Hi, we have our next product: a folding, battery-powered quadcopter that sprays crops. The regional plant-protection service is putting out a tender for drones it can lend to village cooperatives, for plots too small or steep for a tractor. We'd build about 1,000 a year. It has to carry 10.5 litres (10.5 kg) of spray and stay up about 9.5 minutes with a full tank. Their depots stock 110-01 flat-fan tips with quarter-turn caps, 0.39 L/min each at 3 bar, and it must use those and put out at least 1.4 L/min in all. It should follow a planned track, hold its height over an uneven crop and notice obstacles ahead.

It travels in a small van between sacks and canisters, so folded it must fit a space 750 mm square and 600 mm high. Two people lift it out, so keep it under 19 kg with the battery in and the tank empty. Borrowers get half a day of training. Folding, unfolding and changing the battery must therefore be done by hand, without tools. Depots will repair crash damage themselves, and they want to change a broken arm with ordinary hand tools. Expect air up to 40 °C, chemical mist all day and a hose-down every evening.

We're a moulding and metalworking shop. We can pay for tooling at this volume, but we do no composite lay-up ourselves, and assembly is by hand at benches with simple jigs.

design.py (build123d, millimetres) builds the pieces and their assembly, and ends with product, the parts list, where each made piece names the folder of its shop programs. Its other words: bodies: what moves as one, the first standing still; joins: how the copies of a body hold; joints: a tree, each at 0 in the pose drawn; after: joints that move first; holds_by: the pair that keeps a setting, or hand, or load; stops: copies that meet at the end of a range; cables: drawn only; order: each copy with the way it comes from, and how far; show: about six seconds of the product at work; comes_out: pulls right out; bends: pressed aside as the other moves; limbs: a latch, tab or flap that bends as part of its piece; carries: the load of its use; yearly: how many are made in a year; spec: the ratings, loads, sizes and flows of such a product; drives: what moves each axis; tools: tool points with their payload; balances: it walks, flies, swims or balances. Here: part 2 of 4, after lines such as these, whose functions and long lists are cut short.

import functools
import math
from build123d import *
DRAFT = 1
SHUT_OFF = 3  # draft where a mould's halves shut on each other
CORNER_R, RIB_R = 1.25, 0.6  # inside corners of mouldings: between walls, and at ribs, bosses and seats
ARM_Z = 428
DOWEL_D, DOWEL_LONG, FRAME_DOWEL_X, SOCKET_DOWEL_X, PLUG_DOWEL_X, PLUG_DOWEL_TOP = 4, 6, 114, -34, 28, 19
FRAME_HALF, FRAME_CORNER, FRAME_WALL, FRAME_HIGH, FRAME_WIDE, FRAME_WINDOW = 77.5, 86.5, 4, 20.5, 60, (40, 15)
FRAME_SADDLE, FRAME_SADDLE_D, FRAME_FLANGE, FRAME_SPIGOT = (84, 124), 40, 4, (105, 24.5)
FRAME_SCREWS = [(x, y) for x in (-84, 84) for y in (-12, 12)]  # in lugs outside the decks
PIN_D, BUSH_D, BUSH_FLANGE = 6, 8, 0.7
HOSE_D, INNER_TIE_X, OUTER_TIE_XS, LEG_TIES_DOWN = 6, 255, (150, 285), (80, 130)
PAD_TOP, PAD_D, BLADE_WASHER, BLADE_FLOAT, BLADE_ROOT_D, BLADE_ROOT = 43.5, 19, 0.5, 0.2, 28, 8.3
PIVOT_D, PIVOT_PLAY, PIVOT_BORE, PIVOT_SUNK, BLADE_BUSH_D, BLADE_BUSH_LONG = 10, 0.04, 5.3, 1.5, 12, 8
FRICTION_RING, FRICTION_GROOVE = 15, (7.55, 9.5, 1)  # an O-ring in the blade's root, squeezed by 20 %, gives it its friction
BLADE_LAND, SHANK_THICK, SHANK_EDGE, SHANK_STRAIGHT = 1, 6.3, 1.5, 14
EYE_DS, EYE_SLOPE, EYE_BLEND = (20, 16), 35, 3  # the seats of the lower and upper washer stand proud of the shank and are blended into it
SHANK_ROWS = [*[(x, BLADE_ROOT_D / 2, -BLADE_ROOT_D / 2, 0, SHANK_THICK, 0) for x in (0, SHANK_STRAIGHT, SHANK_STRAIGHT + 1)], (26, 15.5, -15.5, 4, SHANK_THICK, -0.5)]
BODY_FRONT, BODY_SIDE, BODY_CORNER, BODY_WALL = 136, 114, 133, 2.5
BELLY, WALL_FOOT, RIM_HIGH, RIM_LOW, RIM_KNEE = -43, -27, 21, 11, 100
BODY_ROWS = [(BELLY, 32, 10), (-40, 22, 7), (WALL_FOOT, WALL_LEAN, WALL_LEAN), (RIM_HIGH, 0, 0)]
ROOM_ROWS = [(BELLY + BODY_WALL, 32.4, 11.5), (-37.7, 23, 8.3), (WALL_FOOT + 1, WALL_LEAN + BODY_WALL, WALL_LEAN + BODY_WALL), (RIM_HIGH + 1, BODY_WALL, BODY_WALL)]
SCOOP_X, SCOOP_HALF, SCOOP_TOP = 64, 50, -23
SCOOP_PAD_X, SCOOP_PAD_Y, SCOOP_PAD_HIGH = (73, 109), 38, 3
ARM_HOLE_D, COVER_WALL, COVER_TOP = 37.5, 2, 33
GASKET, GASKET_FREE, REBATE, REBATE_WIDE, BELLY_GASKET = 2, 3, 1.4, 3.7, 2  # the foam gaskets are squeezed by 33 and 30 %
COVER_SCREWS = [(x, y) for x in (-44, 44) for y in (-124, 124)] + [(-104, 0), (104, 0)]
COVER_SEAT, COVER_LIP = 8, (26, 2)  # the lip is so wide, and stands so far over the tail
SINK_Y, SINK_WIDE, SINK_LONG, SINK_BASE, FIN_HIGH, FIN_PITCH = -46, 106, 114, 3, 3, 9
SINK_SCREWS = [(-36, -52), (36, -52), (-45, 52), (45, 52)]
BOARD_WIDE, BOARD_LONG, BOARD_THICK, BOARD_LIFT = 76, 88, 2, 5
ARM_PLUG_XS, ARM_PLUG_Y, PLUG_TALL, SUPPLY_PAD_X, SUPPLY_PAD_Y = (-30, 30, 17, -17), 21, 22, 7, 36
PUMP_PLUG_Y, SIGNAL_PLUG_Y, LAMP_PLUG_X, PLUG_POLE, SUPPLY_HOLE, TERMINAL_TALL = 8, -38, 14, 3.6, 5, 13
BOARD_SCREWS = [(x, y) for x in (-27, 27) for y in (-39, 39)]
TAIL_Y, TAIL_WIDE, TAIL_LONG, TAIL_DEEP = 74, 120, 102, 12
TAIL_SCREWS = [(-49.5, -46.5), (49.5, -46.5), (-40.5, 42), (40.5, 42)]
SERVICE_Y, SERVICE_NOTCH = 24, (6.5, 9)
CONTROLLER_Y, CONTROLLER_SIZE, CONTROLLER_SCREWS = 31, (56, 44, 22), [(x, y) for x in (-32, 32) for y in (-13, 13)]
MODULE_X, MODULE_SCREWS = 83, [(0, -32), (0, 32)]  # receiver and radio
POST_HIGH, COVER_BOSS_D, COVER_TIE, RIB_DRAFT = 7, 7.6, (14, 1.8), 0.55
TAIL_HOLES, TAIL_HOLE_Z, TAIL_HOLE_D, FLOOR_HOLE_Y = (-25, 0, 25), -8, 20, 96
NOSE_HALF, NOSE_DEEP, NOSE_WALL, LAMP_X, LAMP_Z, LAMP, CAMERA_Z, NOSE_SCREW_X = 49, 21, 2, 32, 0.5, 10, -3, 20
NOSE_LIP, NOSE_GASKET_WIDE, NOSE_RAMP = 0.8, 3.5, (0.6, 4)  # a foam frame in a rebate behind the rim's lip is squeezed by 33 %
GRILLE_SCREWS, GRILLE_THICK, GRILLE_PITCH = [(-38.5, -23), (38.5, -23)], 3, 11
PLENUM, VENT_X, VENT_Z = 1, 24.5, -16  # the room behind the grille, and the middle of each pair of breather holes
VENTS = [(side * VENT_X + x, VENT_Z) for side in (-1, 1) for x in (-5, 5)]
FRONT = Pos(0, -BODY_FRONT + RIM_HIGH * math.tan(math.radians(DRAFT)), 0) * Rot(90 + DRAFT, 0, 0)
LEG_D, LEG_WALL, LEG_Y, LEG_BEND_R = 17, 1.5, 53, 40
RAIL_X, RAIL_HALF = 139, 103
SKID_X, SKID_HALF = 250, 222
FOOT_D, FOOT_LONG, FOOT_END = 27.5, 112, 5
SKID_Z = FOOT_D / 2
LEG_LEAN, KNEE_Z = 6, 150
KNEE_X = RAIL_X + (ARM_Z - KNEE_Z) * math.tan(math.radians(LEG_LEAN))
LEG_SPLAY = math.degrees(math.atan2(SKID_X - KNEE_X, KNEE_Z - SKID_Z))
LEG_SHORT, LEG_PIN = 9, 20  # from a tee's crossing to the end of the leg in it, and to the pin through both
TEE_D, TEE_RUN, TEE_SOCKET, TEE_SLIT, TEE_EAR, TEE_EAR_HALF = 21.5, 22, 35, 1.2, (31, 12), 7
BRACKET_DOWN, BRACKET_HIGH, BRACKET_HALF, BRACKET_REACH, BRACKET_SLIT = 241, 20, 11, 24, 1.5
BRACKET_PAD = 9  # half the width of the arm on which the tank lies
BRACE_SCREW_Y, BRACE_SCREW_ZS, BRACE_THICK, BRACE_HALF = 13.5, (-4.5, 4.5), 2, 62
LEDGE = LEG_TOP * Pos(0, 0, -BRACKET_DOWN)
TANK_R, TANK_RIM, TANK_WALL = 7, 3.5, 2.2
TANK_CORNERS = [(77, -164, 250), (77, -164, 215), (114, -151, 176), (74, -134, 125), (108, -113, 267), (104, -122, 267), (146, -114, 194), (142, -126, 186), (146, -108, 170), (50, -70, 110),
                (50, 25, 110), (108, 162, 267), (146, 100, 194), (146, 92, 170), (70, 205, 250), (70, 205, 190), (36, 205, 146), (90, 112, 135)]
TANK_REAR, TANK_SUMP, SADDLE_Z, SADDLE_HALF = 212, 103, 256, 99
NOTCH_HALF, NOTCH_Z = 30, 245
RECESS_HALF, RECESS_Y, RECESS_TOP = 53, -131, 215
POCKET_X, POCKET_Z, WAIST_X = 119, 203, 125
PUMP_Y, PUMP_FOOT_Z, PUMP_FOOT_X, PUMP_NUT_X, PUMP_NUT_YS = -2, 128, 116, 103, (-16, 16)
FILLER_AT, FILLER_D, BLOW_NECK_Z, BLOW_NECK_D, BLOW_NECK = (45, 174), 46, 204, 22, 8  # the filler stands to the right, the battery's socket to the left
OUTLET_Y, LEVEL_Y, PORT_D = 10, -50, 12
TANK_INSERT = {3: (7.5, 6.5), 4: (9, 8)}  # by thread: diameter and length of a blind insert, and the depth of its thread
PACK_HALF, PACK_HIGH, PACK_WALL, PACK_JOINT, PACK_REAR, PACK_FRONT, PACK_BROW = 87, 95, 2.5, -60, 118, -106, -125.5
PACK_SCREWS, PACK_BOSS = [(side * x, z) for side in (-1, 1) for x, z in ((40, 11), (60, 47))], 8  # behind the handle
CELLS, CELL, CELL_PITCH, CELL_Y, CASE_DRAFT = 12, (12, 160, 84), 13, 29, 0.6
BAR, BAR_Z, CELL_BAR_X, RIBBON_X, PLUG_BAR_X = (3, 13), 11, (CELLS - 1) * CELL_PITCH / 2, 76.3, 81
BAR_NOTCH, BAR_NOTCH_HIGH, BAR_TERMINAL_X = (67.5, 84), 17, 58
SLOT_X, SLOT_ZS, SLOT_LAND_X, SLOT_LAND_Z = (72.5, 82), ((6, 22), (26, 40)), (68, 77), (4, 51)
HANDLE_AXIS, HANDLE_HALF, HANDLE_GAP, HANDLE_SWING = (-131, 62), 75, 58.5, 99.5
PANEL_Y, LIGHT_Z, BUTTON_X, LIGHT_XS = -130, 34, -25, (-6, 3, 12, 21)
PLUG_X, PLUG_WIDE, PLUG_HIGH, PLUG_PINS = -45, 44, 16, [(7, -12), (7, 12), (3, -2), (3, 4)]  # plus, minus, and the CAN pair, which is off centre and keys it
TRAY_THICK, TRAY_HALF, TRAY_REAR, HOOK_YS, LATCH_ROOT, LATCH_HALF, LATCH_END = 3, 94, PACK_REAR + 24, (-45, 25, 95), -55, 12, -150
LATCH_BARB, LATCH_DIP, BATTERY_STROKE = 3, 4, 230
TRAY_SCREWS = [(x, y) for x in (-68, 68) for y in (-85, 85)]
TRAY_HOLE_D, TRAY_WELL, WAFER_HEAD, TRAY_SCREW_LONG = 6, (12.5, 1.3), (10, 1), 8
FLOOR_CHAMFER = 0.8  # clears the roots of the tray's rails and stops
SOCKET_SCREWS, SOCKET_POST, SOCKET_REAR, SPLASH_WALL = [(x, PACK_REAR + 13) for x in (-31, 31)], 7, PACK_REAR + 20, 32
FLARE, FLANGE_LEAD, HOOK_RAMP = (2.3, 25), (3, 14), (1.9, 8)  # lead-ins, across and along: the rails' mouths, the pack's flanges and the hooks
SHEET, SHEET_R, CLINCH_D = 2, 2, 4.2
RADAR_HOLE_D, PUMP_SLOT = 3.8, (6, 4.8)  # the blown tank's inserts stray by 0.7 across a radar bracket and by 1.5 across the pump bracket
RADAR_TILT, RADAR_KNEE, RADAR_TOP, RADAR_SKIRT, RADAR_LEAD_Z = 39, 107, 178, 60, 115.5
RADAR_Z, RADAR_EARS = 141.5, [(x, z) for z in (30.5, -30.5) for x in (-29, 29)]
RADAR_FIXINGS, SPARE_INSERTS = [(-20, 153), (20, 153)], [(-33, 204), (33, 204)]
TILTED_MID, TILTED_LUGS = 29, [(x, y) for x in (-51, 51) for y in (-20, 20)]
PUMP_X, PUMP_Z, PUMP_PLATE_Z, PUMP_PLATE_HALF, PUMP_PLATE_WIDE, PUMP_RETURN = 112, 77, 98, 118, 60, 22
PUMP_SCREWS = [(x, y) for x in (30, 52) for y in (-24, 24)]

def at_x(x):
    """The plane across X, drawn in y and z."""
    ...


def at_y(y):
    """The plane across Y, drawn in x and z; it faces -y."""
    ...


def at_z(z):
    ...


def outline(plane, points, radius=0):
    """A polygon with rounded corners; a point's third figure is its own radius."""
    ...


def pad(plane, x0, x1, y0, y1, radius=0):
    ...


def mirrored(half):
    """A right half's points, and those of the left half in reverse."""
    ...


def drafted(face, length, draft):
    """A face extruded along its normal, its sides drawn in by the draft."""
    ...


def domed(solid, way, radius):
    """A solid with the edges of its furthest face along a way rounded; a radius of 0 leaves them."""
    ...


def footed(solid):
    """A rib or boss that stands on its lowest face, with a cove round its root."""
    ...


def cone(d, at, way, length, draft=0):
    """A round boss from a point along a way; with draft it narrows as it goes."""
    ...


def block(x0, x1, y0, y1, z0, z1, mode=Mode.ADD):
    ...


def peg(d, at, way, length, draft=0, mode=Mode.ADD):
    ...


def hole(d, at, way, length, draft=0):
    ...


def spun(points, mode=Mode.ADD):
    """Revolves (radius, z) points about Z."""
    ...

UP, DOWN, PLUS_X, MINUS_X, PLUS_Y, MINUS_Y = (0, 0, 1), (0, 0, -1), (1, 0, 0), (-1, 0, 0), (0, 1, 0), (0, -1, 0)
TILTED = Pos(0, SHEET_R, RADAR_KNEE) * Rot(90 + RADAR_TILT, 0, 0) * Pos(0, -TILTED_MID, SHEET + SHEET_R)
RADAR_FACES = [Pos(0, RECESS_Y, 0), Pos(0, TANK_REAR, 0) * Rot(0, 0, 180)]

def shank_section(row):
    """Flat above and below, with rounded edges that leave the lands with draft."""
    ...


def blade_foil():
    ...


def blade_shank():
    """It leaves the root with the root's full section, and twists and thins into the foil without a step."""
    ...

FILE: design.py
def make_blade_ccw():
    """x along the span, the leading edge toward +y."""
    root, half, (inner, outer, deep) = Face(shank_section(SHANK_ROWS[0])), BLADE_ROOT / 2, FRICTION_GROOVE
    (lower, upper), face = [d / 2 for d in EYE_DS], SHANK_THICK / 2
    run = (half - face) / math.tan(math.radians(EYE_SLOPE))
    with BuildPart() as part:
        extrude(root, SHANK_STRAIGHT, PLUS_X)
        revolve(root.split(Plane.ZX), Axis.Z, 180)
        spun([(0, -half), (lower, -half), (lower + run, -face), (upper + run, face), (upper, half), (0, half)])
        fillet([edge for edge in part.edges().filter_by(GeomType.CIRCLE) if any(math.isclose(edge.radius, r + run) for r in (lower, upper))], EYE_BLEND)
        add(blade_shank())
        add(blade_foil())
        spun([(inner, -half), (outer, -half), (outer, deep - half), (inner, deep - half)], Mode.SUBTRACT)
        hole(BLADE_BUSH_D, (0, 0, -half), UP, BLADE_ROOT)
    return part.part


def make_blade_cw():
    with BuildPart() as part:
        add(make_blade_ccw().mirror(Plane.XZ))
    return part.part


# ---------------------------------------------------------------- centre body

def body_plan(z, inset=0, tail=None):
    """The body's eight-sided outline, drawn in by inset; the three tail faces by tail."""
    tail = inset if tail is None else tail
    side, front, rear = BODY_SIDE - inset, BODY_FRONT - inset, BODY_FRONT - tail
    ahead, behind = (BODY_CORNER - inset) * math.sqrt(2), (BODY_CORNER - tail) * math.sqrt(2)
    return outline(at_z(z), mirrored([(ahead - front, -front, 20), (side, side - ahead, 12), (side, behind - side, 12), (behind - rear, rear, 20)]))


def under_rim(lift=0):
    """All that lies below the body's rim, which falls toward nose and tail."""
    fall = (RIM_HIGH - RIM_LOW) / (BODY_FRONT - RIM_KNEE)
    side = mirrored([(220, -120), (220, RIM_HIGH - (220 - RIM_KNEE) * fall + lift), (RIM_KNEE, RIM_HIGH + lift)])
    return Solid.extrude(outline(at_x(-220), side), (440, 0, 0))


@functools.cache
def body_skin(room=False):
    grow, rows = BODY_WALL * room, ROOM_ROWS if room else BODY_ROWS
    with BuildPart() as part:
        loft([body_plan(*row) for row in rows], ruled=True)
        for z, *insets in rows[:3] if room else rows[2:3]:
            fillet(part.edges().filter_by_position(Axis.Z, z - 0.1, z + 0.1), 5 - grow)
        # A scoop in each side, with a low pad at either end of its ceiling.
        ceiling, (inner, outer) = at_z(SCOOP_TOP + grow), SCOOP_PAD_X
        scoop = drafted(pad(ceiling, SCOOP_X - grow, 150, -SCOOP_HALF - grow, SCOOP_HALF + grow, 8 + grow), -26, -8)
        pads = [drafted(pad(ceiling, inner + grow, outer - grow, *sorted((end * (SCOOP_PAD_Y + grow), end * (SCOOP_HALF + 15))), 5 - grow), -SCOOP_PAD_HIGH, 8) for end in (-1, 1)]
        with PolarLocations(0, 2):
            add(domed(scoop, UP, 1.5 + grow), mode=Mode.SUBTRACT)
        if room:
            fillet(part.edges(Select.NEW), CORNER_R)
        with PolarLocations(0, 2):
            add([domed(low_pad, DOWN, CORNER_R * room) for low_pad in pads])
        if not room:
            fillet(part.edges(Select.NEW), CORNER_R)
    return part.part


def body_posts():
    """Tapping-screw posts on the floor and the ledges: where they stand, and whether the screw comes from below"""
    floor, ledge = BELLY + BODY_WALL, SCOOP_TOP + BODY_WALL
    return ([(x, y + SINK_Y, floor, True) for x, y in SINK_SCREWS] + [(x, y + TAIL_Y, floor, True) for x, y in TAIL_SCREWS]
            + [(x, y + CONTROLLER_Y, floor, False) for x, y in CONTROLLER_SCREWS] + [(x + side * MODULE_X, y, ledge, False) for side in (-1, 1) for x, y in MODULE_SCREWS])


def body_drillings():
    """Holes through the front and rear walls: diameter, mouth, way and the wall's thickness"""
    front = [(3.2, x, 0) for x in (-NOSE_SCREW_X, NOSE_SCREW_X)] + [(4, x, 0) for x in (-LAMP_X, LAMP_X)] + [(10, 0, CAMERA_Z)]
    front += [(1.7, x, z) for x, z in GRILLE_SCREWS] + [(8, x, z) for x, z in VENTS]
    seats = [(d, FRONT * Pos(x, z, 0)) for d, x, z in front] + [(TAIL_HOLE_D, Rot(0, 0, 180) * FRONT * Pos(x, TAIL_HOLE_Z, 0)) for x in TAIL_HOLES]
    return [(d, seat.position, -Plane(seat).z_dir, BODY_WALL * (2 if d < 2 else 1)) for d, seat in seats]


def cover_boss():
    """The boss for a cover screw, with a rib along x that ties it to the wall"""
    with BuildSketch(at_z(COVER_SEAT)) as plan:
        Circle(COVER_BOSS_D / 2)
        Rectangle(COVER_TIE[0], COVER_TIE[1], align=(Align.MIN, Align.CENTER))
        fillet(plan.vertices().filter_by_position(Axis.X, 0, COVER_BOSS_D / 2), 2)
    return drafted(plan.sketch.face(), BELLY - COVER_SEAT, -RIB_DRAFT)


def body_ribs():
    """Ribs under the arms and across the floor, and the bosses for cover and grille"""
    top = -FRAME_HIGH - 1
    ribs = [Rot(0, 0, 45 + 90 * k) * drafted(pad(at_z(top), FRAME_SADDLE[0] + 10, BODY_CORNER - 1.7, y - 0.8, y + 0.8), BELLY - top, -RIB_DRAFT) for k in range(4) for y in (-10, 10)]
    ribs += [Pos(x, y, 0) * Rot(0, 0, math.degrees(math.atan2(y, x))) * cover_boss() for x, y in COVER_SCREWS]
    ribs += [drafted(pad(at_z(z + 3), x - 2.3, x + 2.3, 1.7 - BODY_FRONT, 5.6 - BODY_FRONT), -12, -RIB_DRAFT) for x, z in GRILLE_SCREWS]
    return ribs + [drafted(pad(at_z(BELLY + 8), -half, half, y - 0.8, y + 0.8), -8, -DRAFT) for y, half in ((12, SCOOP_X), (74, 48))]


def body_top_holes():
    """Insert seats with the cored holes under them, and the pilots that are entered from above"""
    holes = [cone(2.3, (x, y, z + POST_HIGH), DOWN, POST_HIGH + 1.1) for x, y, z, below in body_posts() if not below]
    for x, y in COVER_SCREWS:
        floor = min(point.Z for point, normal in body_skin(True).find_intersection_points(Axis((x, y, COVER_SEAT), DOWN)))
        holes += [cone(4, (x, y, COVER_SEAT), DOWN, 6), cone(3.7, (x, y, COVER_SEAT - 6), DOWN, COVER_SEAT - 7 - floor, 0.55)]
    return holes


def board_window(z, grow=0):
    """The opening through which the board comes out with the belly plate."""
    x, y = BOARD_WIDE / 2 + 2 + grow, BOARD_LONG / 2 + 2 + grow
    return pad(at_z(z), -x, x, -y, y, 4 + grow)


@functools.cache
def body_room():
    """The body's inside, less all that stands in it."""
    with BuildPart() as part:
        add(body_skin(True))
        add(body_ribs(), mode=Mode.SUBTRACT)
        fillet(part.edges(Select.NEW), RIB_R)
        add([footed(cone(6.5, (x, y, z + POST_HIGH), DOWN, POST_HIGH, -DRAFT)) for x, y, z, below in body_posts()], mode=Mode.SUBTRACT)
        add(body_top_holes())
        add([drafted(Pos(0, SINK_Y, 0) * board_window(BELLY + BODY_WALL), -BODY_WALL, 2), cone(TAIL_HOLE_D, (0, FLOOR_HOLE_Y, BELLY + BODY_WALL), DOWN, BODY_WALL)])
    return part.part


def make_centre_body(moulded=False):
    with BuildPart() as part:
        add(body_skin())
        add(under_rim(), mode=Mode.INTERSECT)
        add(body_room(), mode=Mode.SUBTRACT)
        with PolarLocations(0, 4, 45):
            hole(ARM_HOLE_D, (BODY_CORNER - 5, 0, 0), PLUS_X, 10)
        add([cone(2.3, (x, y, BELLY), UP, POST_HIGH + 1) for x, y, z, below in body_posts() if below], mode=Mode.SUBTRACT)
        add(drafted(Pos(0, SINK_Y, 0) * board_window(BELLY, REBATE_WIDE), REBATE, 2), mode=Mode.SUBTRACT)
        with Locations(*FRAME_SCREWS):
            hole(3.4, (0, 0, SCOOP_TOP), UP, BODY_WALL)
        if not moulded:
            add([cone(d, at - way, way, thick + 1.5) for d, at, way, thick in body_drillings()], mode=Mode.SUBTRACT)
    return part.part


def rim_band(inset):
    return Solid.extrude(body_plan(0, inset), (0, 0, 40))


def make_cover_gasket():
    """A foam strip that is stuck along the rim, drawn at its free height"""
    with BuildPart() as part:
        add(rim_band(0.2))
        add(rim_band(BODY_WALL + 1.2), mode=Mode.SUBTRACT)
        add(under_rim(GASKET_FREE), mode=Mode.INTERSECT)
        add(under_rim(), mode=Mode.SUBTRACT)
    return part.part


def make_belly_gasket():
    """Closed-cell foam in the rebate round the board's window, drawn at its free height"""
    with BuildPart() as part:
        extrude(board_window(0, REBATE_WIDE - 0.3), BELLY_GASKET)
        extrude(board_window(0, 0.2), BELLY_GASKET, mode=Mode.SUBTRACT)
    return part.part


def cover_dome(wall=0):
    """A low roof, crowned both ways"""
    along = mirrored([(150, 0), (150, RIM_LOW + 0.8 - wall), (RIM_KNEE, RIM_HIGH + 6.5 - wall, 60), (45, COVER_TOP - wall, 80)])
    across = mirrored([(150, 0), (150, RIM_HIGH + 0.5 - wall), (50, COVER_TOP + 0.5 - wall, 80)])
    with BuildPart() as part:
        loft([body_plan(5, wall * 1.3 - 0.3), body_plan(COVER_TOP + 1, wall * 1.3 + 0.7)])
        extrude(outline(at_x(0), along), 150, both=True, mode=Mode.INTERSECT)
        extrude(outline(at_y(0), across), 150, both=True, mode=Mode.INTERSECT)
    return part.part


def cover_room():
    with BuildPart() as part:
        add(cover_dome(COVER_WALL))
        add(under_rim(GASKET))
        with Locations(*COVER_SCREWS):
            peg(9.6, (0, 0, COVER_SEAT), UP, 25, -DRAFT, Mode.SUBTRACT)
    return part.part


def make_top_cover():
    wide, reach = COVER_LIP
    with BuildPart() as part:
        # A lip at the tail, by which it is lifted, holds the gate clear of the gasket
        add(drafted(pad(at_z(RIM_LOW), -wide / 2, wide / 2, BODY_FRONT - 4, BODY_FRONT + reach, 1.5), 8, DRAFT))
        add(under_rim(GASKET + COVER_WALL), mode=Mode.INTERSECT)
        add(cover_dome())
        add(cover_room(), mode=Mode.SUBTRACT)
        with Locations(*COVER_SCREWS):
            hole(6.2, (0, 0, COVER_SEAT + COVER_WALL), UP, 25, -DRAFT)
            hole(3.4, (0, 0, COVER_SEAT), UP, COVER_WALL)
    return part.part


def nose_plans(wall):
    """The outlines of the lamps' bar and the camera's tab, drawn in by wall."""
    bar = pad(Plane.XY, -NOSE_HALF + wall, NOSE_HALF - wall, -8 + wall, 9 - wall, max(4 - wall, 0.5))
    tab = outline(Plane.XY, mirrored([(13 - wall, -17 + wall, 7 - wall), (18 - wall, 8.8 - wall, wall)]))
    return bar, tab


def nose_rim(inset):
    bar, tab = nose_plans(inset)
    return (bar + tab).face()


def nose_rebate():
    """Its floor ramps toward the rim at both ends, as the body's wall curves away"""
    fall, run = NOSE_RAMP
    depth = outline(at_y(NOSE_HALF), mirrored([(NOSE_HALF, 0), (NOSE_HALF, GASKET - fall), (NOSE_HALF - run, GASKET)]))
    return drafted(nose_rim(NOSE_LIP), GASKET, 2) & Solid.extrude(depth, (0, -2 * NOSE_HALF, 0))


def nose_skin(wall=0):
    bar, tab = nose_plans(wall)
    with BuildPart() as part:
        for plan, deep in ((bar, NOSE_DEEP - 2), (tab, NOSE_DEEP)):
            extrude(plan, deep - wall, taper=2)
            if wall:
                fillet(part.edges().group_by(Axis.Z)[-1], RIB_R)
        if not wall:  # a brow shades the lamps
            extrude(pad(at_z(NOSE_DEEP - 3), -NOSE_HALF + 4, NOSE_HALF - 4, 6.2, 8.1), 2.8, taper=2)
    return part.part


def make_nose():
    """The pod for camera and lamps, drawn in the front wall's plane."""
    with BuildPart() as part:
        add(nose_skin())
        add(nose_skin(NOSE_WALL), mode=Mode.SUBTRACT)
        add(nose_rebate(), mode=Mode.SUBTRACT)
        for x in (-NOSE_SCREW_X, NOSE_SCREW_X):
            peg(6, (x, 0, 0), UP, NOSE_DEEP - 3, -0.6)
            fillet(part.edges(Select.NEW), RIB_R)
            hole(2.3, (x, 0, 0), UP, 12, 0.55)
        for x in (-LAMP_X, LAMP_X):
            extrude(pad(at_z(NOSE_DEEP - 2 - NOSE_WALL), x - LAMP / 2, x + LAMP / 2, LAMP_Z - LAMP / 2, LAMP_Z + LAMP / 2), 5, mode=Mode.SUBTRACT)
        hole(8.2, (0, CAMERA_Z, NOSE_DEEP - NOSE_WALL), UP, NOSE_WALL)
    return part.part


def make_nose_gasket():
    """Self-adhesive closed-cell foam that keeps spray and wash water from the leads' holes in the front wall, drawn at its free height"""
    inset = NOSE_LIP + 0.1
    with BuildPart() as part:
        extrude(nose_rim(inset), GASKET_FREE)
        extrude(nose_rim(inset + NOSE_GASKET_WIDE), GASKET_FREE, mode=Mode.SUBTRACT)
    return part.part


def grille_plenum():
    """The hollow in the grille's back"""
    return Solid.extrude(outline(Plane.XY, mirrored([(33.8, -27.8), (33.8, -9.7), (16.9, -9.7), (14.4, -18.7)]), 1), (0, 0, PLENUM))


def make_grille():
    """Drawn in the front wall's plane. Its back is hollowed, so that all its holes lead to the body's breathers."""
    edge = mirrored([(41.5, -29, 2), (41.5, -19.5, 2), (35, -19.5, 0), (35, -8.5, 1), (16, -8.5, 0), (13.5, -17.5, 3)])
    with BuildPart() as part:
        extrude(outline(Plane.XY, edge), GRILLE_THICK)
        add(grille_plenum(), mode=Mode.SUBTRACT)
        for k in range(6):
            x = (k - 2.5) * GRILLE_PITCH
            top = -10.5 if abs(x) > 20 else -18.8
            extrude(pad(at_z(GRILLE_THICK), x - 3.9, x + 3.9, -27.5, top, 1.5), -0.8, mode=Mode.SUBTRACT)
            rows = [-25.8 + 1.7 * n for n in range(int((top + 26) / 1.7))]
            with Locations(*[(x + dx, y) for n, y in enumerate(rows) for dx in ((-1.2, 1.2), (-2.4, 0, 2.4))[n % 2]]):
                hole(1.1, (0, 0, 0), UP, GRILLE_THICK)
        with Locations(*GRILLE_SCREWS):
            hole(2.5, (0, 0, 0), UP, GRILLE_THICK)
    return part.part


def belly_plate_section():
    fins = [(k + 0.5) * FIN_PITCH for k in range(6)]
    teeth = [p for x in fins for p in ((x - 1.3, -SINK_BASE), (x - 0.9, -SINK_BASE - FIN_HIGH, 0.5), (x + 0.9, -SINK_BASE - FIN_HIGH, 0.5), (x + 1.3, -SINK_BASE))]
    return outline(Plane.XY, mirrored([*teeth, (SINK_WIDE / 2, -SINK_BASE, 0.5), (SINK_WIDE / 2, 0, 0.5)]))


def make_belly_plate():
    """The heat sink that closes the floor and carries the distribution board."""
    with BuildPart() as part:
        extrude(at_y(0) * belly_plate_section(), SINK_LONG / 2, both=True)
        with Locations(*SINK_SCREWS):
            hole(3.2, (0, 0, 0), DOWN, SINK_BASE)
        with Locations(*BOARD_SCREWS):
            hole(3, (0, 0, 0), DOWN, SINK_BASE)
    return part.part


def tail_plan(z, inset):
    x, y = TAIL_WIDE / 2 - inset, TAIL_LONG / 2 - inset
    return outline(at_z(z), mirrored([(x, -y, 8 - inset), (x, y, 18 - inset)]))


def service_notch():
    half, deep = SERVICE_NOTCH
    return drafted(pad(Plane.XY, -TAIL_WIDE / 2 - 3, -TAIL_WIDE / 2 + 4, SERVICE_Y - half, SERVICE_Y + half), -deep, SHUT_OFF)

def make_tail_box():
    """A finned tray under the tail, which holds and cools the pump driver."""
    with BuildPart() as part:
        extrude(tail_plan(0, 0), -TAIL_DEEP, taper=2)
        extrude(tail_plan(0, 2), -TAIL_DEEP + 2, taper=2, mode=Mode.SUBTRACT)
        fillet(part.edges().filter_by_position(Axis.Z, 1.9 - TAIL_DEEP, 2.1 - TAIL_DEEP), 1)
        for k in range(-6, 7):
            short = 12 * (abs(k) > 3) + 3 * (abs(k) > 5)
            extrude(pad(at_z(-TAIL_DEEP), k * FIN_PITCH - 1, k * FIN_PITCH + 1, -TAIL_LONG / 2 + 3, TAIL_LONG / 2 - 3 - short, 0.5), -3, taper=5)
        floor = part.faces().filter_by_position(Axis.Z, -TAIL_DEEP - 0.01, -TAIL_DEEP + 0.01).sort_by(SortBy.AREA)[-1]
        fillet([edge for wire in floor.inner_wires() for edge in wire.edges()], 0.5)
        with Locations(*TAIL_SCREWS):
            peg(7, (0, 0, 0), DOWN, TAIL_DEEP - 1, -2)
            hole(3.3, (0, 0, 0), DOWN, TAIL_DEEP, -1.5)
        add(service_notch(), mode=Mode.SUBTRACT)
    return part.part


def make_distribution_board():
    """Shares the pack's current among the arms, and makes the low-voltage rails"""
    with BuildPart() as part:
        extrude(pad(Plane.XY, -BOARD_WIDE / 2, BOARD_WIDE / 2, -BOARD_LONG / 2, BOARD_LONG / 2), BOARD_THICK)
        with Locations(*BOARD_SCREWS):
            hole(3.2, (0, 0, 0), UP, BOARD_THICK)
        with Locations(*[(x, ARM_PLUG_Y + side * PLUG_POLE) for x in ARM_PLUG_XS for side in (-1, 1)]):
            hole(4.5, (0, 0, 0), UP, BOARD_THICK)
        with Locations((-SUPPLY_PAD_X, SUPPLY_PAD_Y), (SUPPLY_PAD_X, SUPPLY_PAD_Y)):
            hole(SUPPLY_HOLE, (0, 0, 0), UP, BOARD_THICK)
    return part.part


# ---------------------------------------------------------------- landing gear

def leg_run():
    """The lengths from the leg's top and from its foot to the knee's corner, and the angle of the knee."""
    upper = (ARM_Z - KNEE_Z) / math.cos(math.radians(LEG_LEAN)) - LEG_SHORT
    return upper, math.hypot(SKID_X - KNEE_X, KNEE_Z - SKID_Z) - LEG_SHORT, LEG_SPLAY - LEG_LEAN


def make_leg():
    """Hangs from its top end along -z, and kinks toward +x."""
    upper, lower, knee = leg_run()
    foot = (lower * math.sin(math.radians(knee)), 0, -upper - lower * math.cos(math.radians(knee)))
    with BuildPart() as part:
        with BuildLine() as path:
            FilletPolyline((0, 0, 0), (0, 0, -upper), foot, radius=LEG_BEND_R)
        with BuildSketch():
            Circle(LEG_D / 2)
            Circle(LEG_D / 2 - LEG_WALL, mode=Mode.SUBTRACT)
        sweep(path=path.line)
        with Locations(Pos(0, 0, LEG_SHORT - LEG_PIN), Pos(foot) * Rot(0, -knee, 0) * Pos(0, 0, LEG_PIN - LEG_SHORT)):
            hole(3.2, (-LEG_D, 0, 0), PLUS_X, 2 * LEG_D)
    return part.part


def gear_tube(half):
    with BuildPart() as part:
        peg(LEG_D, (0, -half, 0), PLUS_Y, 2 * half)
        hole(LEG_D - 2 * LEG_WALL, (0, -half, 0), PLUS_Y, 2 * half)
        for y in (-LEG_Y, LEG_Y):  # for the tees' pins
            hole(3, (-LEG_D, y, 0), PLUS_X, 2 * LEG_D)
    return part.part


def make_rail():
    return gear_tube(RAIL_HALF)


def make_skid():
    return gear_tube(SKID_HALF)


def make_tee():
    """Rail or skid runs along y and the leg comes in along x; two bolts along z draw the slit shut on the leg. A pin through each tube keeps it from sliding and turning."""
    along, aside = TEE_EAR
    with BuildPart() as part:
        peg(TEE_D, (0, -TEE_RUN / 2, 0), PLUS_Y, TEE_RUN)
        peg(TEE_D - 0.2, (0, 0, 0), PLUS_X, TEE_SOCKET)
        for y in (-aside, aside):
            for way in (UP, DOWN):
                peg(7.9, (along, y, 0), way, TEE_EAR_HALF, DRAFT)
        hole(LEG_D, (0, -TEE_RUN, 0), PLUS_Y, 2 * TEE_RUN)
        hole(LEG_D, (0, 0, 0), PLUS_X, TEE_SOCKET)
        for x in (0, LEG_PIN):
            hole(3, (x, 0, -TEE_D), UP, 2 * TEE_D)
        block(0, TEE_SOCKET + 1, -20, 20, -TEE_SLIT / 2, TEE_SLIT / 2, Mode.SUBTRACT)
        for y in (-aside, aside):
            hole(3.3, (along, y, -TEE_EAR_HALF), UP, 2 * TEE_EAR_HALF)
            hole(5.8, (along, y, TEE_EAR_HALF - 2.5), UP, 8, -DRAFT)
            with BuildSketch(at_z(-TEE_EAR_HALF + 2.5)):
                with Locations((along, y)):
                    RegularPolygon(2.8, 6, major_radius=False)
            extrude(amount=-8, taper=-DRAFT, mode=Mode.SUBTRACT)
    return part.part


def make_foot():
    """z runs from its closed end along the skid."""
    r, bore = FOOT_D / 2, LEG_D / 2 - 0.15
    with BuildPart() as part:
        spun([(2, 0), (r, 0, 4), (r, FOOT_LONG, 2.5), (bore + 0.6, FOOT_LONG), (bore, FOOT_LONG - 1), (bore, FOOT_END), (2, FOOT_END)])
    return part.part


def tank_bracket_section():
    """The leg at the origin, x outward, y toward the other leg of its side."""
    half, arm, end = BRACKET_HALF, BRACKET_PAD, -BRACKET_REACH - 4.8
    with BuildSketch() as sketch:
        add(outline(Plane.XY, [(half, -half, 8), (half, 18, 1), (-8, 18, 1), (-8, arm, 1), (end, arm, 5), (end, -arm, 5), (-10, -arm, 3), (-6, -half, 6)]))
        add(pad(Plane.XY, 4.5 - BRACKET_REACH, -half, 2.5 - arm, arm - 2.5, 2), mode=Mode.SUBTRACT)
        Circle(LEG_D / 2, mode=Mode.SUBTRACT)
        with Locations((-BRACKET_REACH, 0)):
            Circle(2.25, mode=Mode.SUBTRACT)
    return sketch.sketch.face()


def make_tank_bracket():
    """A slit collar on a leg, with an arm on which the tank's ledge is screwed."""
    with BuildPart() as part:
        extrude(tank_bracket_section(), BRACKET_HIGH / 2, both=True)
        block(-BRACKET_SLIT / 2, BRACKET_SLIT / 2, 0, 20, -BRACKET_HIGH, BRACKET_HIGH, Mode.SUBTRACT)
        for z in BRACE_SCREW_ZS:
            hole(3.4, (0, BRACE_SCREW_Y, z), PLUS_X, 12)
            hole(3, (0, BRACE_SCREW_Y, z), MINUS_X, 9)
    return part.part


def brace_holes():
    return [(3.4, side * (LEG_Y - BRACE_SCREW_Y), z) for side in (-1, 1) for z in BRACE_SCREW_ZS] + [(5, x, 0) for x in (-15, 15)]


def make_brace():
    with BuildPart() as part:
        extrude(pad(Plane.XY, -BRACE_HALF, BRACE_HALF, -BRACKET_HIGH / 2, BRACKET_HIGH / 2, 2), BRACE_THICK)
        for d, x, y in brace_holes():
            hole(d, (x, y, 0), UP, BRACE_THICK)
    return part.part


# ---------------------------------------------------------------- tank

def pillow(x0, x1, y0, y1, z0, z1, radius, grow):
    """A box with all edges rounded, grown all round."""
    box = Solid.make_box(x1 - x0 + 2 * grow, y1 - y0 + 2 * grow, z1 - z0 + 2 * grow, Plane((x0 - grow, y0 - grow, z0 - grow)))
    return box.fillet(radius + grow, box.edges())


def tank_recess(grow):
    with BuildPart() as part:
        extrude(pad(at_y(RECESS_Y + grow), -RECESS_HALF - grow, RECESS_HALF + grow, 60, RECESS_TOP + grow, 13 + grow), 70)
        fillet(part.edges().group_by(Axis.Y)[-1], 4 + grow)
    return part.part


def tank_waists(grow):
    """The hollows under the ledges that rest on the brackets."""
    ledge = lambda x: LEDGE.position.Z + (x - LEDGE.position.X) * math.tan(math.radians(LEG_LEAN)) + grow
    section = outline(at_y(0), [(WAIST_X - grow, ledge(WAIST_X - grow)), (190, ledge(190)), (190, 90), (WAIST_X - grow - 3, 90)])
    with BuildPart() as part:
        extrude(section, LEG_Y + 18 + grow, both=True)
        fillet(part.edges(), 4 + grow)
    return [part.part, part.part.mirror(Plane.YZ)]


@functools.cache
def tank_skin(wall=0):
    """The faceted outside or, with wall, the room within."""
    saddle = pillow(-SADDLE_HALF, SADDLE_HALF, -220, 250, SADDLE_Z, 320, 5, wall)
    notch = pillow(-NOTCH_HALF, NOTCH_HALF, -220, LATCH_ROOT + 5, NOTCH_Z, 300, 4, wall)
    pockets = [Rot(0, 0, side) * pillow(POCKET_X, 190, y - 19, y + 19, POCKET_Z, 320, 4, wall) for side in (0, 180) for y in (-LEG_Y, LEG_Y)]
    with BuildPart() as part:
        ConvexPolyhedron([(side * x, y, z) for x, y, z in TANK_CORNERS for side in (-1, 1)])
        offset(amount=TANK_R - wall)
        for hollow in (saddle, notch, tank_recess(wall), *tank_waists(wall), *pockets):
            add(hollow, mode=Mode.SUBTRACT)
            fillet(part.edges(Select.NEW), TANK_RIM - wall)
        # A raised panel in the recess, two feet for the pump bracket, and the neck through which it is blown.
        add(pillow(-28, 28, RECESS_Y - 1.2, RECESS_Y + 20, RADAR_TOP + 1, RECESS_TOP - 4.5, 4, -wall))
        for x0, x1 in ((70, PUMP_FOOT_X), (-PUMP_FOOT_X, -70)):
            add(pillow(x0, x1, PUMP_Y - 29, PUMP_Y + 29, PUMP_FOOT_Z, 170, 4, -wall))
            if wall:
                fillet(part.edges(Select.NEW), wall)
        peg(BLOW_NECK_D - 2 * wall, (0, TANK_REAR - 5, BLOW_NECK_Z), PLUS_Y, BLOW_NECK + 5 + wall)
        if wall:
            fillet([edge for edge in part.edges(Select.NEW) if edge.geom_type == GeomType.CIRCLE and edge.center().Y < TANK_REAR], wall)
    return part.part


def insert_seats(size):
    """Where blind inserts are heat-set in closed pockets of the tank's wall."""
    if size == 4:
        ledges = [Rot(0, 0, side) * LEDGE * Pos(-BRACKET_REACH, y, 0) * Rot(180, 0, 0) for side in (0, 180) for y in (-LEG_Y, LEG_Y)]
        feet = [Pos(x, PUMP_Y + y, PUMP_FOOT_Z) * Rot(180, 0, 0) for x in (-PUMP_NUT_X, PUMP_NUT_X) for y in PUMP_NUT_YS]
        return ledges + feet + [Pos(x, y, SADDLE_Z) for x, y in TRAY_SCREWS]
    fixings = [(x, RADAR_Z + z) for x, z in RADAR_EARS[:2]] + RADAR_FIXINGS
    return [face * Pos(x, 0, z) * Rot(90, 0, 0) for face in RADAR_FACES for x, z in fixings] + [RADAR_FACES[0] * Pos(x, 0, z) * Rot(90, 0, 0) for x, z in SPARE_INSERTS]


def insert_pockets(wall=0):
    """The room that the inserts take or, with wall, the unbroken skin that closes round them."""
    pockets = []
    for size, (d, thread) in TANK_INSERT.items():
        with BuildPart() as pocket:
            spun([(0, 0), (d / 2 + wall, 0), (d / 2 + wall, -d - wall, 1 + wall), (0, -d - wall)])
        pockets += [seat * pocket.part for seat in insert_seats(size)]
    return pockets


def tank_ports():
    """The only openings that are cut: diameter, mouth and way. A fitting is welded on each"""
    return [(FILLER_D, Vector(*FILLER_AT, SADDLE_Z), Vector(DOWN))] + [(PORT_D, Vector(0, y, TANK_SUMP), Vector(UP)) for y in (OUTLET_Y, LEVEL_Y)]


def make_tank():
    with BuildPart() as part:
        add(tank_skin())
        add(tank_skin(TANK_WALL) - insert_pockets(TANK_WALL), mode=Mode.SUBTRACT)
        add(insert_pockets(), mode=Mode.SUBTRACT)
        add([cone(d, at - way, way, TANK_WALL + 2) for d, at, way in tank_ports()], mode=Mode.SUBTRACT)
    return part.part


def radar_bracket_holes():
    """Holes of the upright part (x, z): those that screws pass through, and those for clinch nuts."""
    return [(x, RADAR_Z + z) for x, z in RADAR_EARS[:2]] + RADAR_FIXINGS, [(x, RADAR_Z + z) for x, z in RADAR_EARS[2:]]


def radar_bracket_faces():
    """The upright part, drawn in x and z, and the skirt with its window."""
    upright = outline(Plane.XY, mirrored([(38, RADAR_KNEE, 0), (38, RADAR_TOP, 2), (10, RADAR_TOP, 1), (10, RADAR_TOP - 10, 1)]))
    skirt = outline(Plane.XY, mirrored([(57, TILTED_MID - RADAR_SKIRT, 3), (57, TILTED_MID - 3, 3), (38, TILTED_MID - 3, 1), (38, TILTED_MID, 0)]))
    return upright, (skirt - pad(Plane.XY, -34, 34, -18, 18, 3)).face()


def make_radar_bracket():
    """Its back lies on y = 0, against the tank; the skirt is bent back under the tank."""
    (upright, skirt), (clear, clinched) = radar_bracket_faces(), radar_bracket_holes()
    with BuildPart() as part:
        extrude(at_y(0) * upright, SHEET)
        revolve(pad(at_z(RADAR_KNEE), -38, 38, -SHEET, 0), Axis((0, SHEET_R, RADAR_KNEE), PLUS_X), RADAR_TILT)
        extrude(TILTED * skirt, -SHEET)
        for d, holes in ((RADAR_HOLE_D, clear), (CLINCH_D, clinched), (6, [(0, RADAR_LEAD_Z)])):
            for x, z in holes:
                hole(d, (x, 0, z), MINUS_Y, SHEET)
        with Locations(*[TILTED * Pos(x, y, 0) for x, y in TILTED_LUGS]):
            hole(CLINCH_D, (0, 0, 0), DOWN, SHEET)
    return part.part


def pump_screw_points():
    return [(side * (PUMP_X - x), side * y) for side in (-1, 1) for x, y in PUMP_SCREWS]


def outlet_window():
    return pad(Plane.XY, -20, 20, OUTLET_Y - PUMP_Y - 9, OUTLET_Y - PUMP_Y + 9, 4)


def make_pump_bracket():
    """A shallow trough with both ends folded back in; z = 0 is its underside."""
    high, half, tip = PUMP_FOOT_Z - PUMP_PLATE_Z, PUMP_PLATE_HALF, PUMP_PLATE_HALF - PUMP_RETURN
    section = mirrored([(half, 0, SHEET + SHEET_R), (half, high, SHEET + SHEET_R), (tip, high, 0), (tip, high - SHEET, 0), (half - SHEET, high - SHEET, SHEET_R), (half - SHEET, SHEET, SHEET_R)])
    screws = [(x, y) for x in (-PUMP_NUT_X, PUMP_NUT_X) for y in PUMP_NUT_YS]
    with BuildPart() as part:
        extrude(outline(at_y(0), section), PUMP_PLATE_WIDE / 2, both=True)
        extrude(outlet_window(), SHEET, mode=Mode.SUBTRACT)
        with BuildSketch(at_z(high)):
            with Locations(*screws):
                SlotOverall(*PUMP_SLOT)
        extrude(amount=-SHEET, mode=Mode.SUBTRACT)
        with Locations(*screws):
            hole(8, (0, 0, 0), UP, SHEET)
        with Locations(*pump_screw_points()):
            hole(CLINCH_D, (0, 0, 0), UP, SHEET)
    return part.part


# ---------------------------------------------------------------- battery

def hook_windows():
    """The openings under the tray's hooks, through which the mould forms them and the ramps at their front ends."""
    under, (rise, run) = PACK_WALL + 0.3, HOOK_RAMP
    top, half, inner, outer = under + rise, 10.3, PACK_HALF + 0.3, PACK_HALF + 3.6
    lean = (top + TRAY_THICK) * math.tan(math.radians(SHUT_OFF))
    across = [(inner - lean, -TRAY_THICK), (outer + lean / 2, -TRAY_THICK), (outer, top), (inner, top)]
    along = [(-half - lean, -TRAY_THICK), (half + lean, -TRAY_THICK), (half, under), (run - half, under), (-half, top)]
    with BuildPart() as part:
        for y in HOOK_YS:
            extrude(Pos(0, y, 0) * outline(at_x(0), along), TRAY_HALF, both=True)
        add(Part() + [Solid.extrude(outline(at_y(PACK_FRONT), [(side * x, z) for x, z in across]), (0, TRAY_REAR - PACK_FRONT, 0)) for side in (-1, 1)], mode=Mode.INTERSECT)
    return part.part


def make_battery_tray():
    """Flared rails lead the pack in, hooks hold its flanges down, and a sprung tongue holds it home. A wall shields the socket from the filler"""
    barb = [(LATCH_ROOT, 0), (PACK_FRONT - 0.3, 0), (PACK_FRONT - 0.3, LATCH_BARB), (PACK_FRONT - 1.5, LATCH_BARB), (PACK_FRONT - 10, 0), (LATCH_END, 0), (LATCH_END, -TRAY_THICK),
            (PACK_FRONT - 8, -TRAY_THICK), (PACK_FRONT - 2, -TRAY_THICK + 1), (PACK_FRONT + 4, -TRAY_THICK), (LATCH_ROOT, -TRAY_THICK)]
    inner, outer, mouth = PACK_HALF + 3.5, TRAY_HALF - 0.1, PACK_JOINT - FLARE[1]
    rail = [(inner + FLARE[0], mouth), (outer, mouth), (outer, PACK_REAR + 4), (inner, PACK_REAR + 4), (inner, PACK_JOINT, 30)]
    left, right, back = PLUG_X - 43, PLUG_X + 43, TRAY_REAR - 0.5
    shield = [(left, back), (left, back - 2.5), (right - 2.5, back - 2.5, 1), (right - 2.5, PACK_REAR + 1), (right, PACK_REAR + 1), (right, back, 3.5)]
    plan = pad(at_z(-TRAY_THICK), -TRAY_HALF, TRAY_HALF, PACK_FRONT, TRAY_REAR, 5)
    with BuildPart() as part:
        extrude(plan, TRAY_THICK)
        for side in (-1, 1):
            add(footed(drafted(outline(Plane.XY, [(side * x, *rest) for x, *rest in rail], 0.4), 5.5, DRAFT)))
            add(footed(drafted(pad(Plane.XY, *sorted((PLUG_X + side * 30, side * (PACK_HALF + 5))), PACK_REAR, PACK_REAR + 2.5), 5, DRAFT)))
        add(footed(drafted(outline(Plane.XY, shield), SPLASH_WALL, 0.6)))
        add(drafted(plan, TRAY_THICK + SPLASH_WALL + 1, 0.6), mode=Mode.INTERSECT)
        for side in (-1, 1):
            for y in HOOK_YS:
                block(*sorted((side * (PACK_HALF + 0.5), side * (PACK_HALF + 4.5))), y - 10, y + 10, PACK_WALL + 0.3, 5.5)
        add(hook_windows(), mode=Mode.SUBTRACT)
        block(-LATCH_HALF - 2, LATCH_HALF + 2, PACK_FRONT, LATCH_ROOT, -TRAY_THICK, 0, Mode.SUBTRACT)
        extrude(outline(at_x(0), barb), LATCH_HALF, both=True)
        for side in (-1, 1):  # the tongue's slits end round
            hole(2, (side * (LATCH_HALF + 1), LATCH_ROOT, 0), DOWN, TRAY_THICK)
        for x in (-54, -27, 0, 27, 54):
            extrude(pad(Plane.XY, x - 9, x + 9, -38, 76, 8), -TRAY_THICK, mode=Mode.SUBTRACT)
        with Locations(*TRAY_SCREWS):
            hole(TRAY_HOLE_D, (0, 0, 0), DOWN, TRAY_THICK)
            hole(TRAY_WELL[0], (0, 0, 0), DOWN, TRAY_WELL[1])
        with Locations(*[(PLUG_X + x, y) for x, y in SOCKET_SCREWS]):
            add(footed(cone(6.8, (0, 0, 0), UP, SOCKET_POST, DRAFT)))
            hole(2.3, (0, 0, SOCKET_POST), DOWN, SOCKET_POST + 1)
    return part.part


def case_skin(wall=0):
    """The outside is cut square at the front, where a slide forms it."""
    with BuildPart() as part:
        front = PACK_JOINT + wall if wall else PACK_JOINT - 6
        extrude(pad(at_z(PACK_WALL), -PACK_HALF + wall, PACK_HALF - wall, front, PACK_REAR - wall, 2.5 if wall else 4.5), PACK_HIGH - PACK_WALL - wall, taper=CASE_DRAFT)
        if wall:
            fillet(part.edges().group_by(Axis.Z)[-1], CORNER_R)
        split(bisect_by=at_y(PACK_JOINT), keep=Keep.BOTTOM)
    return part.part


def plug_notch():
    half = PLUG_WIDE / 2 + 0.05 + PLUG_HIGH * math.tan(math.radians(SHUT_OFF))
    return drafted(pad(at_z(PACK_WALL), PLUG_X - half, PLUG_X + half, PACK_REAR - 5, PACK_REAR + 3), PLUG_HIGH, SHUT_OFF)


def make_battery_case():
    rib_ys = [PACK_JOINT + 9 + 13 * k for k in range(13)]
    with BuildPart() as part:
        add(case_skin())
        add(case_skin(PACK_WALL), mode=Mode.SUBTRACT)
        # The upper edges are set in and ribbed.
        for side in (-1, 1):
            extrude(pad(at_z(PACK_HIGH - 13), *sorted((side * (PACK_HALF - 1.2), side * 95)), PACK_JOINT - 2, PACK_REAR + 2), 14, taper=-DRAFT, mode=Mode.SUBTRACT)
            notch = outline(Plane.XZ, [(side * x, PACK_HIGH + z) for x, z in ((90, -10), (PACK_HALF - 2.1, -10), (PACK_HALF - 2.3, -2), (PACK_HALF - 3.3, -1.2), (62, -1.2), (61, 1), (90, 1))])
            add([Solid.extrude(Pos(0, y - 2.5, 0) * notch, (0, 5, 0)) for y in rib_ys], mode=Mode.SUBTRACT)
        # Notches that come down over the plug and the bars' seals, and blind bosses for the front's screws
        add(plug_notch(), mode=Mode.SUBTRACT)
        for side in (-1, 1):
            extrude(pad(at_z(PACK_WALL), *sorted(side * x for x in BAR_NOTCH), PACK_JOINT - 2, PACK_JOINT + 5), BAR_NOTCH_HIGH, taper=DRAFT, mode=Mode.SUBTRACT)
        for x, z in PACK_SCREWS:
            peg(8.3, (x, PACK_JOINT, z), MINUS_Y, PACK_BOSS, DRAFT)
            fillet(part.edges(Select.LAST).sort_by(Axis.Y)[-1], RIB_R)
            hole(4, (x, PACK_JOINT - PACK_BOSS, z), PLUS_Y, PACK_BOSS - 0.5)
    return part.part


def make_battery_floor():
    """Welded under the case, which its lips locate."""
    flange = PACK_HALF + 3
    with BuildPart() as part:
        extrude(outline(Plane.XY, mirrored([(flange, PACK_JOINT), (flange, PACK_REAR - FLANGE_LEAD[1]), (flange - FLANGE_LEAD[0], PACK_REAR)]), 3), PACK_WALL)
        chamfer(part.edges().group_by(Axis.Z)[0], FLOOR_CHAMFER)
        for side in (-1, 1):
            block(*sorted((side * (PACK_HALF - PACK_WALL - 0.15), side * (PACK_HALF - PACK_WALL - 1.35))), PACK_JOINT + 8, PACK_REAR - 8, PACK_WALL, PACK_WALL + 1.5)
    return part.part


def make_bar_seal():
    """Fills a notch in the case's front wall, round two bars and a ribbon."""
    (x0, x1), lean, (thick, high) = BAR_NOTCH, BAR_NOTCH_HIGH * math.tan(math.radians(DRAFT)), BAR
    top = PACK_WALL + BAR_NOTCH_HIGH
    with BuildPart() as part:
        extrude(outline(Plane.XY, [(x0, PACK_WALL), (x1, PACK_WALL), (x1 - lean, top), (x0 + lean, top)]), PACK_WALL)
        for x, wide in ((CELL_BAR_X, thick), (RIBBON_X, 1.3), (PLUG_BAR_X, thick)):
            block(x - wide / 2, x + wide / 2, BAR_Z - high / 2, BAR_Z + high / 2, 0, PACK_WALL, Mode.SUBTRACT)
    return part.part


def front_skin(wall=0):
    """The pack's front: a skirt, a raised brow, the light panel and two hinge blocks."""
    axis_y, axis_z = HANDLE_AXIS
    with BuildPart() as part:
        extrude(pad(at_y(PACK_JOINT), -PACK_HALF - 1.5 + wall, PACK_HALF + 1.5 - wall, wall, PACK_HIGH - wall, 6 - wall), PACK_JOINT - PACK_FRONT - wall, taper=0.6)
        if wall:
            fillet(part.edges().group_by(Axis.Y)[0], 2)
        else:
            chamfer(part.edges().group_by(Axis.Y)[0], 3)
            # A square tooth in the chamfer, which the tray's barb catches
            extrude(pad(at_y(PACK_FRONT + 3.2), -LATCH_HALF - 2, LATCH_HALF + 2, 0.5, 3.8), 3.2, taper=DRAFT)
        extrude(outline(at_y(PACK_FRONT + 3), mirrored([(60 - wall, 4 + wall), (71 - wall, 74 - wall)]), 7 - wall), PACK_FRONT + 3 - PACK_BROW - wall, taper=2)
        if wall:
            fillet(part.edges().group_by(Axis.Y)[0], CORNER_R)
        else:
            fillet(part.edges(Select.NEW), RIB_R)
        extrude(outline(at_y(PACK_BROW + 3), mirrored([(43 - wall, 19 + wall, 8 - wall), (55 - wall, 52 - wall, 3 - wall / 2)])), PACK_BROW + 3 - PANEL_Y - wall, taper=2)
        if wall:
            fillet(part.edges().group_by(Axis.Y)[0], CORNER_R)
        for side in (-1, 1):
            x0, x1 = sorted((side * 35, side * (HANDLE_GAP - 0.3)))
            extrude(pad(at_y(PACK_BROW + 3), x0 + wall, x1 - wall, axis_z - 8 + wall, axis_z + 9 - wall, 2 if wall else 4), PACK_BROW + 3 - axis_y + 6.5 - wall, taper=DRAFT)
        if wall:
            fillet(part.edges().group_by(Axis.Y)[0], CORNER_R)
    return part.part


def front_room():
    with BuildPart() as part:
        add(front_skin(PACK_WALL))
        for x, z in PACK_SCREWS:
            # A tube round each screw's well, and a rib that ties it to the nearest wall
            reach, turn = (z, 0) if z < LIGHT_Z else (PACK_HALF + 1 - abs(x), math.copysign(90, x))
            section = outline(Plane.XY, mirrored([(0.7, -reach, 0), (0.7, -4.7, 1.2), (4.7, -4.7), (4.7, 4.7)]), 2.5)
            add(drafted(at_y(PACK_JOINT - PACK_BOSS) * (Pos(x, z) * Rot(0, 0, turn) * section), PACK_JOINT - PACK_BROW, -CASE_DRAFT), mode=Mode.SUBTRACT)
            fillet(part.edges(Select.NEW), RIB_R)
    return part.part


def make_battery_front(moulded=False):
    with BuildPart() as part:
        add(front_skin())
        add(front_room(), mode=Mode.SUBTRACT)
        for side in (-1, 1):
            flutes = [pad(at_y(PACK_JOINT - 3), *sorted((side * (PACK_HALF + 0.6), side * 95)), z - 2, z + 2) for z in range(11, 75, 9)]
            add([drafted(flute, 45, -0.6) for flute in flutes], mode=Mode.SUBTRACT)
            extrude(pad(at_y(PACK_FRONT), *sorted(side * x for x in SLOT_LAND_X), *SLOT_LAND_Z), -0.5, mode=Mode.SUBTRACT)
            for z0, z1 in SLOT_ZS:  # vent slots, beside a sunk land
                extrude(pad(at_y(PACK_FRONT), *sorted(side * x for x in SLOT_X), z0, z1, 1), -PACK_WALL, mode=Mode.SUBTRACT)
            # A seam down each hinge block.
            extrude(pad(at_y(HANDLE_AXIS[0] - 6.5), side * 46.5 - 0.6, side * 46.5 + 0.6, HANDLE_AXIS[1] - 9, HANDLE_AXIS[1] + 10), -0.8, mode=Mode.SUBTRACT)
        for x, z in PACK_SCREWS:  # wells for the screws
            hole(6.4, (x, PACK_JOINT - PACK_BOSS - PACK_WALL, z), MINUS_Y, PACK_JOINT - PACK_BROW - PACK_BOSS - PACK_WALL, -CASE_DRAFT)
            hole(3.4, (x, PACK_JOINT - PACK_BOSS, z), MINUS_Y, PACK_WALL)
        extrude(pad(at_y(PANEL_Y), BUTTON_X - 9, LIGHT_XS[-1] + 6, LIGHT_Z - 9, LIGHT_Z + 9, 3), -0.5, mode=Mode.SUBTRACT)
        extrude(pad(at_y(PANEL_Y), BUTTON_X - 5.6, BUTTON_X + 5.6, LIGHT_Z - 5.6, LIGHT_Z + 5.6, 1), -PACK_WALL, mode=Mode.SUBTRACT)
        for x in LIGHT_XS:
            extrude(pad(at_y(PANEL_Y), x - 1.6, x + 1.6, LIGHT_Z - 4.6, LIGHT_Z + 4.6, 1), -PACK_WALL, mode=Mode.SUBTRACT)
        if not moulded:
            hole(4.2, (-HANDLE_HALF, *HANDLE_AXIS), PLUS_X, 2 * HANDLE_HALF)
    return part.part


def handle_plan(y, inset, drop):
    top = HANDLE_AXIS[1] + 5.5 - drop
    outer = [(58 - inset, 2 + inset, 14 - inset), (HANDLE_HALF - inset, 48, 30), (HANDLE_HALF - inset, top, 0)]
    inner = [(HANDLE_GAP + inset, top, 0), (HANDLE_GAP + inset, 50, 0), (45 + inset, 16.5 - inset, 9 + inset)]
    return outline(at_y(y), mirrored(outer + inner))


def handle_room():
    with BuildPart() as part:
        loft([handle_plan(PACK_BROW, 3, 2.5), handle_plan(HANDLE_AXIS[0] - 2.7, 3.2, 2.8)], ruled=True)
        fillet(part.edges().group_by(Axis.Y)[0], CORNER_R)
    return part.part


def knuckle_relief():
    """Rounds the knuckles' backs, so that they can turn."""
    axis_y, axis_z = HANDLE_AXIS
    section = outline(at_x(-90), [(axis_y, axis_z + 5.5, 0), (axis_y, 80, 0), (-110, 80, 0), (-110, axis_z, 0), (PACK_BROW, axis_z, 0), (PACK_BROW, axis_z + 5.5, 5.4)])
    return Solid.extrude(section, (180, 0, 0))


def make_battery_handle(moulded=False):
    """A hollow bow; the square fronts of its knuckles stop it when it stands a little above straight out."""
    axis_y = HANDLE_AXIS[0]
    with BuildPart() as part:
        loft([handle_plan(PACK_BROW, 0, 0), handle_plan(axis_y - 4, 0.2, 0.6), handle_plan(axis_y - 5.2, 1.2, 1.9)], ruled=True)
        add(handle_room(), mode=Mode.SUBTRACT)
        add(knuckle_relief(), mode=Mode.SUBTRACT)
        if not moulded:
            hole(4, (-HANDLE_HALF, *HANDLE_AXIS), PLUS_X, 2 * HANDLE_HALF)
    return part.part


# ---------------------------------------------------------------- bought parts

def hexagon(across, z, height, mode=Mode.ADD):
    r = across / math.sqrt(3)
    extrude(outline(at_z(z), [(r * math.cos(k * math.pi / 3), r * math.sin(k * math.pi / 3)) for k in range(6)]), height, mode=mode)


def make_screw(kind, d, length):
    """Socket, button, countersunk or tapping screw; its shank points to -z."""
    r = d / 2
    with BuildPart() as part:
        if kind == "TAPPING":
            spun([(0, -length), (0.3, -length), (r, 0.8 * d - length), (r, 0), (0.95 * d, 0), (0.95 * d, 0.45 * d), (0.62 * d, 0.83 * d), (0, 0.83 * d)])
            for angle in (0, 90):
                extrude(Rot(0, 0, angle) * pad(at_z(0.4 * d), -r, r, -0.3, 0.3), d, mode=Mode.SUBTRACT)
            return part.part
        wide = {2.5: 2.25, 3: 2.75, 4: 3.5, 5: 4.25}[d]
        head = {"ISO4762": [(r, 0), (wide, 0), (wide, 0.9 * d), (0.9 * wide, d)], "ISO7380": [(r, 0), (0.95 * d, 0), (0.86 * d, 0.22 * d), (0.42 * d, 0.55 * d)], "ISO10642": [(r, -0.62 * d), (1.12 * d, 0)]}[kind]
        spun([(0, -length), (0.77 * r, -length), (r, 0.12 * d - length), *head, (0, head[-1][1])])
        hexagon(0.78 * d if kind == "ISO4762" else 0.62 * d, head[-1][1], -0.4 * d, Mode.SUBTRACT)
    return part.part


def make_wafer_screw(d, length):
    """A machine screw with a wide, thin head and a cross recess; its shank points to -z."""
    r, (wide, high) = d / 2, WAFER_HEAD
    with BuildPart() as part:
        spun([(0, -length), (0.77 * r, -length), (r, 0.12 * d - length), (r, 0), (wide / 2, 0), (wide / 2, high, 0.4), (0, high)])
        for angle in (0, 90):
            extrude(Rot(0, 0, angle) * pad(at_z(high), -0.7 * r, 0.7 * r, -0.4, 0.4), -r, mode=Mode.SUBTRACT)
    return part.part


def make_shoulder_screw(shoulder):
    """ISO 7379: a 6 mm shoulder and an M5 thread."""
    r, head = PIN_D / 2 - 0.02, 4.5
    with BuildPart() as part:
        spun([(0, -shoulder - 9.5), (2, -shoulder - 9.5), (2.5, -shoulder - 9), (2.5, -shoulder), (r, -shoulder), (r, 0), (5, 0), (5, head - 0.4), (4.6, head), (0, head)])
        hexagon(3, head, -2, Mode.SUBTRACT)
    return part.part


def make_dowel():
    """ISO 2338, standing on z = 0."""
    with BuildPart() as part:
        peg(DOWEL_D, (0, 0, 0), UP, DOWEL_LONG)
        chamfer(part.edges().filter_by(GeomType.CIRCLE), 0.4)
    return part.part


def make_nut(d, across, high, collar=0):
    with BuildPart() as part:
        hexagon(across, 0, high)
        if collar:
            peg(across - 0.5, (0, 0, high), UP, collar, 20)
        hole(d, (0, 0, 0), UP, high + collar)
    return part.part


def make_ring(bore, outside, high):
    """Washers, bearing rings and plain tubes, standing on z = 0."""
    with BuildPart() as part:
        spun([(bore / 2, 0), (outside / 2, 0), (outside / 2, high), (bore / 2, high)])
    return part.part


def make_insert(d, length):
    with BuildPart() as part:
        spun([(d / 2, 0), (d / 2 + 0.5, 0), (d / 2 + 0.5, -length), (d / 2, -length)])
    return part.part


def make_tank_insert(d):
    """Closed at its inner end; the knurl and groove into which the molten wall flows are not drawn"""
    size, thread = TANK_INSERT[d]
    with BuildPart() as part:
        spun([(0, 0), (size / 2, 0), (size / 2, -size, 1), (0, -size)])
        hole(d, (0, 0, 0), DOWN, thread)
    return part.part


def make_clinch_nut():
    with BuildPart() as part:
        spun([(1.5, 1.5), (3.15, 1.5), (3.15, 0), (CLINCH_D / 2, 0), (CLINCH_D / 2, -0.9), (1.5, -0.9)])
    return part.part

def make_bush():
    with BuildPart() as part:
        spun([(PIN_D / 2, BUSH_FLANGE), (5.5, BUSH_FLANGE), (5.5, 0), (BUSH_D / 2 + 0.02, 0), (BUSH_D / 2 + 0.02, -7.5), (BUSH_D / 2 - 0.3, -8), (PIN_D / 2, -8)])
    return part.part


def make_o_ring(middle):
    with BuildPart() as part:
        Torus(middle / 2, 0.75)
    return part.part


def make_slab(wide, long, thick, radius=0):
    """Foam pads and membranes, standing on z = 0."""
    with BuildPart() as part:
        extrude(pad(Plane.XY, -wide / 2, wide / 2, -long / 2, long / 2, radius), thick)
    return part.part


def make_tie(tube_d):
    """A cable tie round a tube along z and the hose that lies on its +x side"""
    apart = (tube_d + HOSE_D) / 2
    slope = math.acos((tube_d - HOSE_D) / 2 / apart)
    with BuildPart() as part:
        for grow, mode in ((1, Mode.ADD), (0, Mode.SUBTRACT)):
            touch = lambda x, d, side: (x + (d / 2 + grow) * math.cos(slope), side * (d / 2 + grow) * math.sin(slope))
            with BuildSketch():
                with BuildLine():
                    ThreePointArc(touch(0, tube_d, 1), (-tube_d / 2 - grow, 0), touch(0, tube_d, -1))
                    ThreePointArc(touch(apart, HOSE_D, -1), (apart + HOSE_D / 2 + grow, 0), touch(apart, HOSE_D, 1))
                    for side in (-1, 1):
                        Line(touch(0, tube_d, side), touch(apart, HOSE_D, side))
                make_face()
            extrude(amount=1.8, both=True, mode=mode)
    return part.part
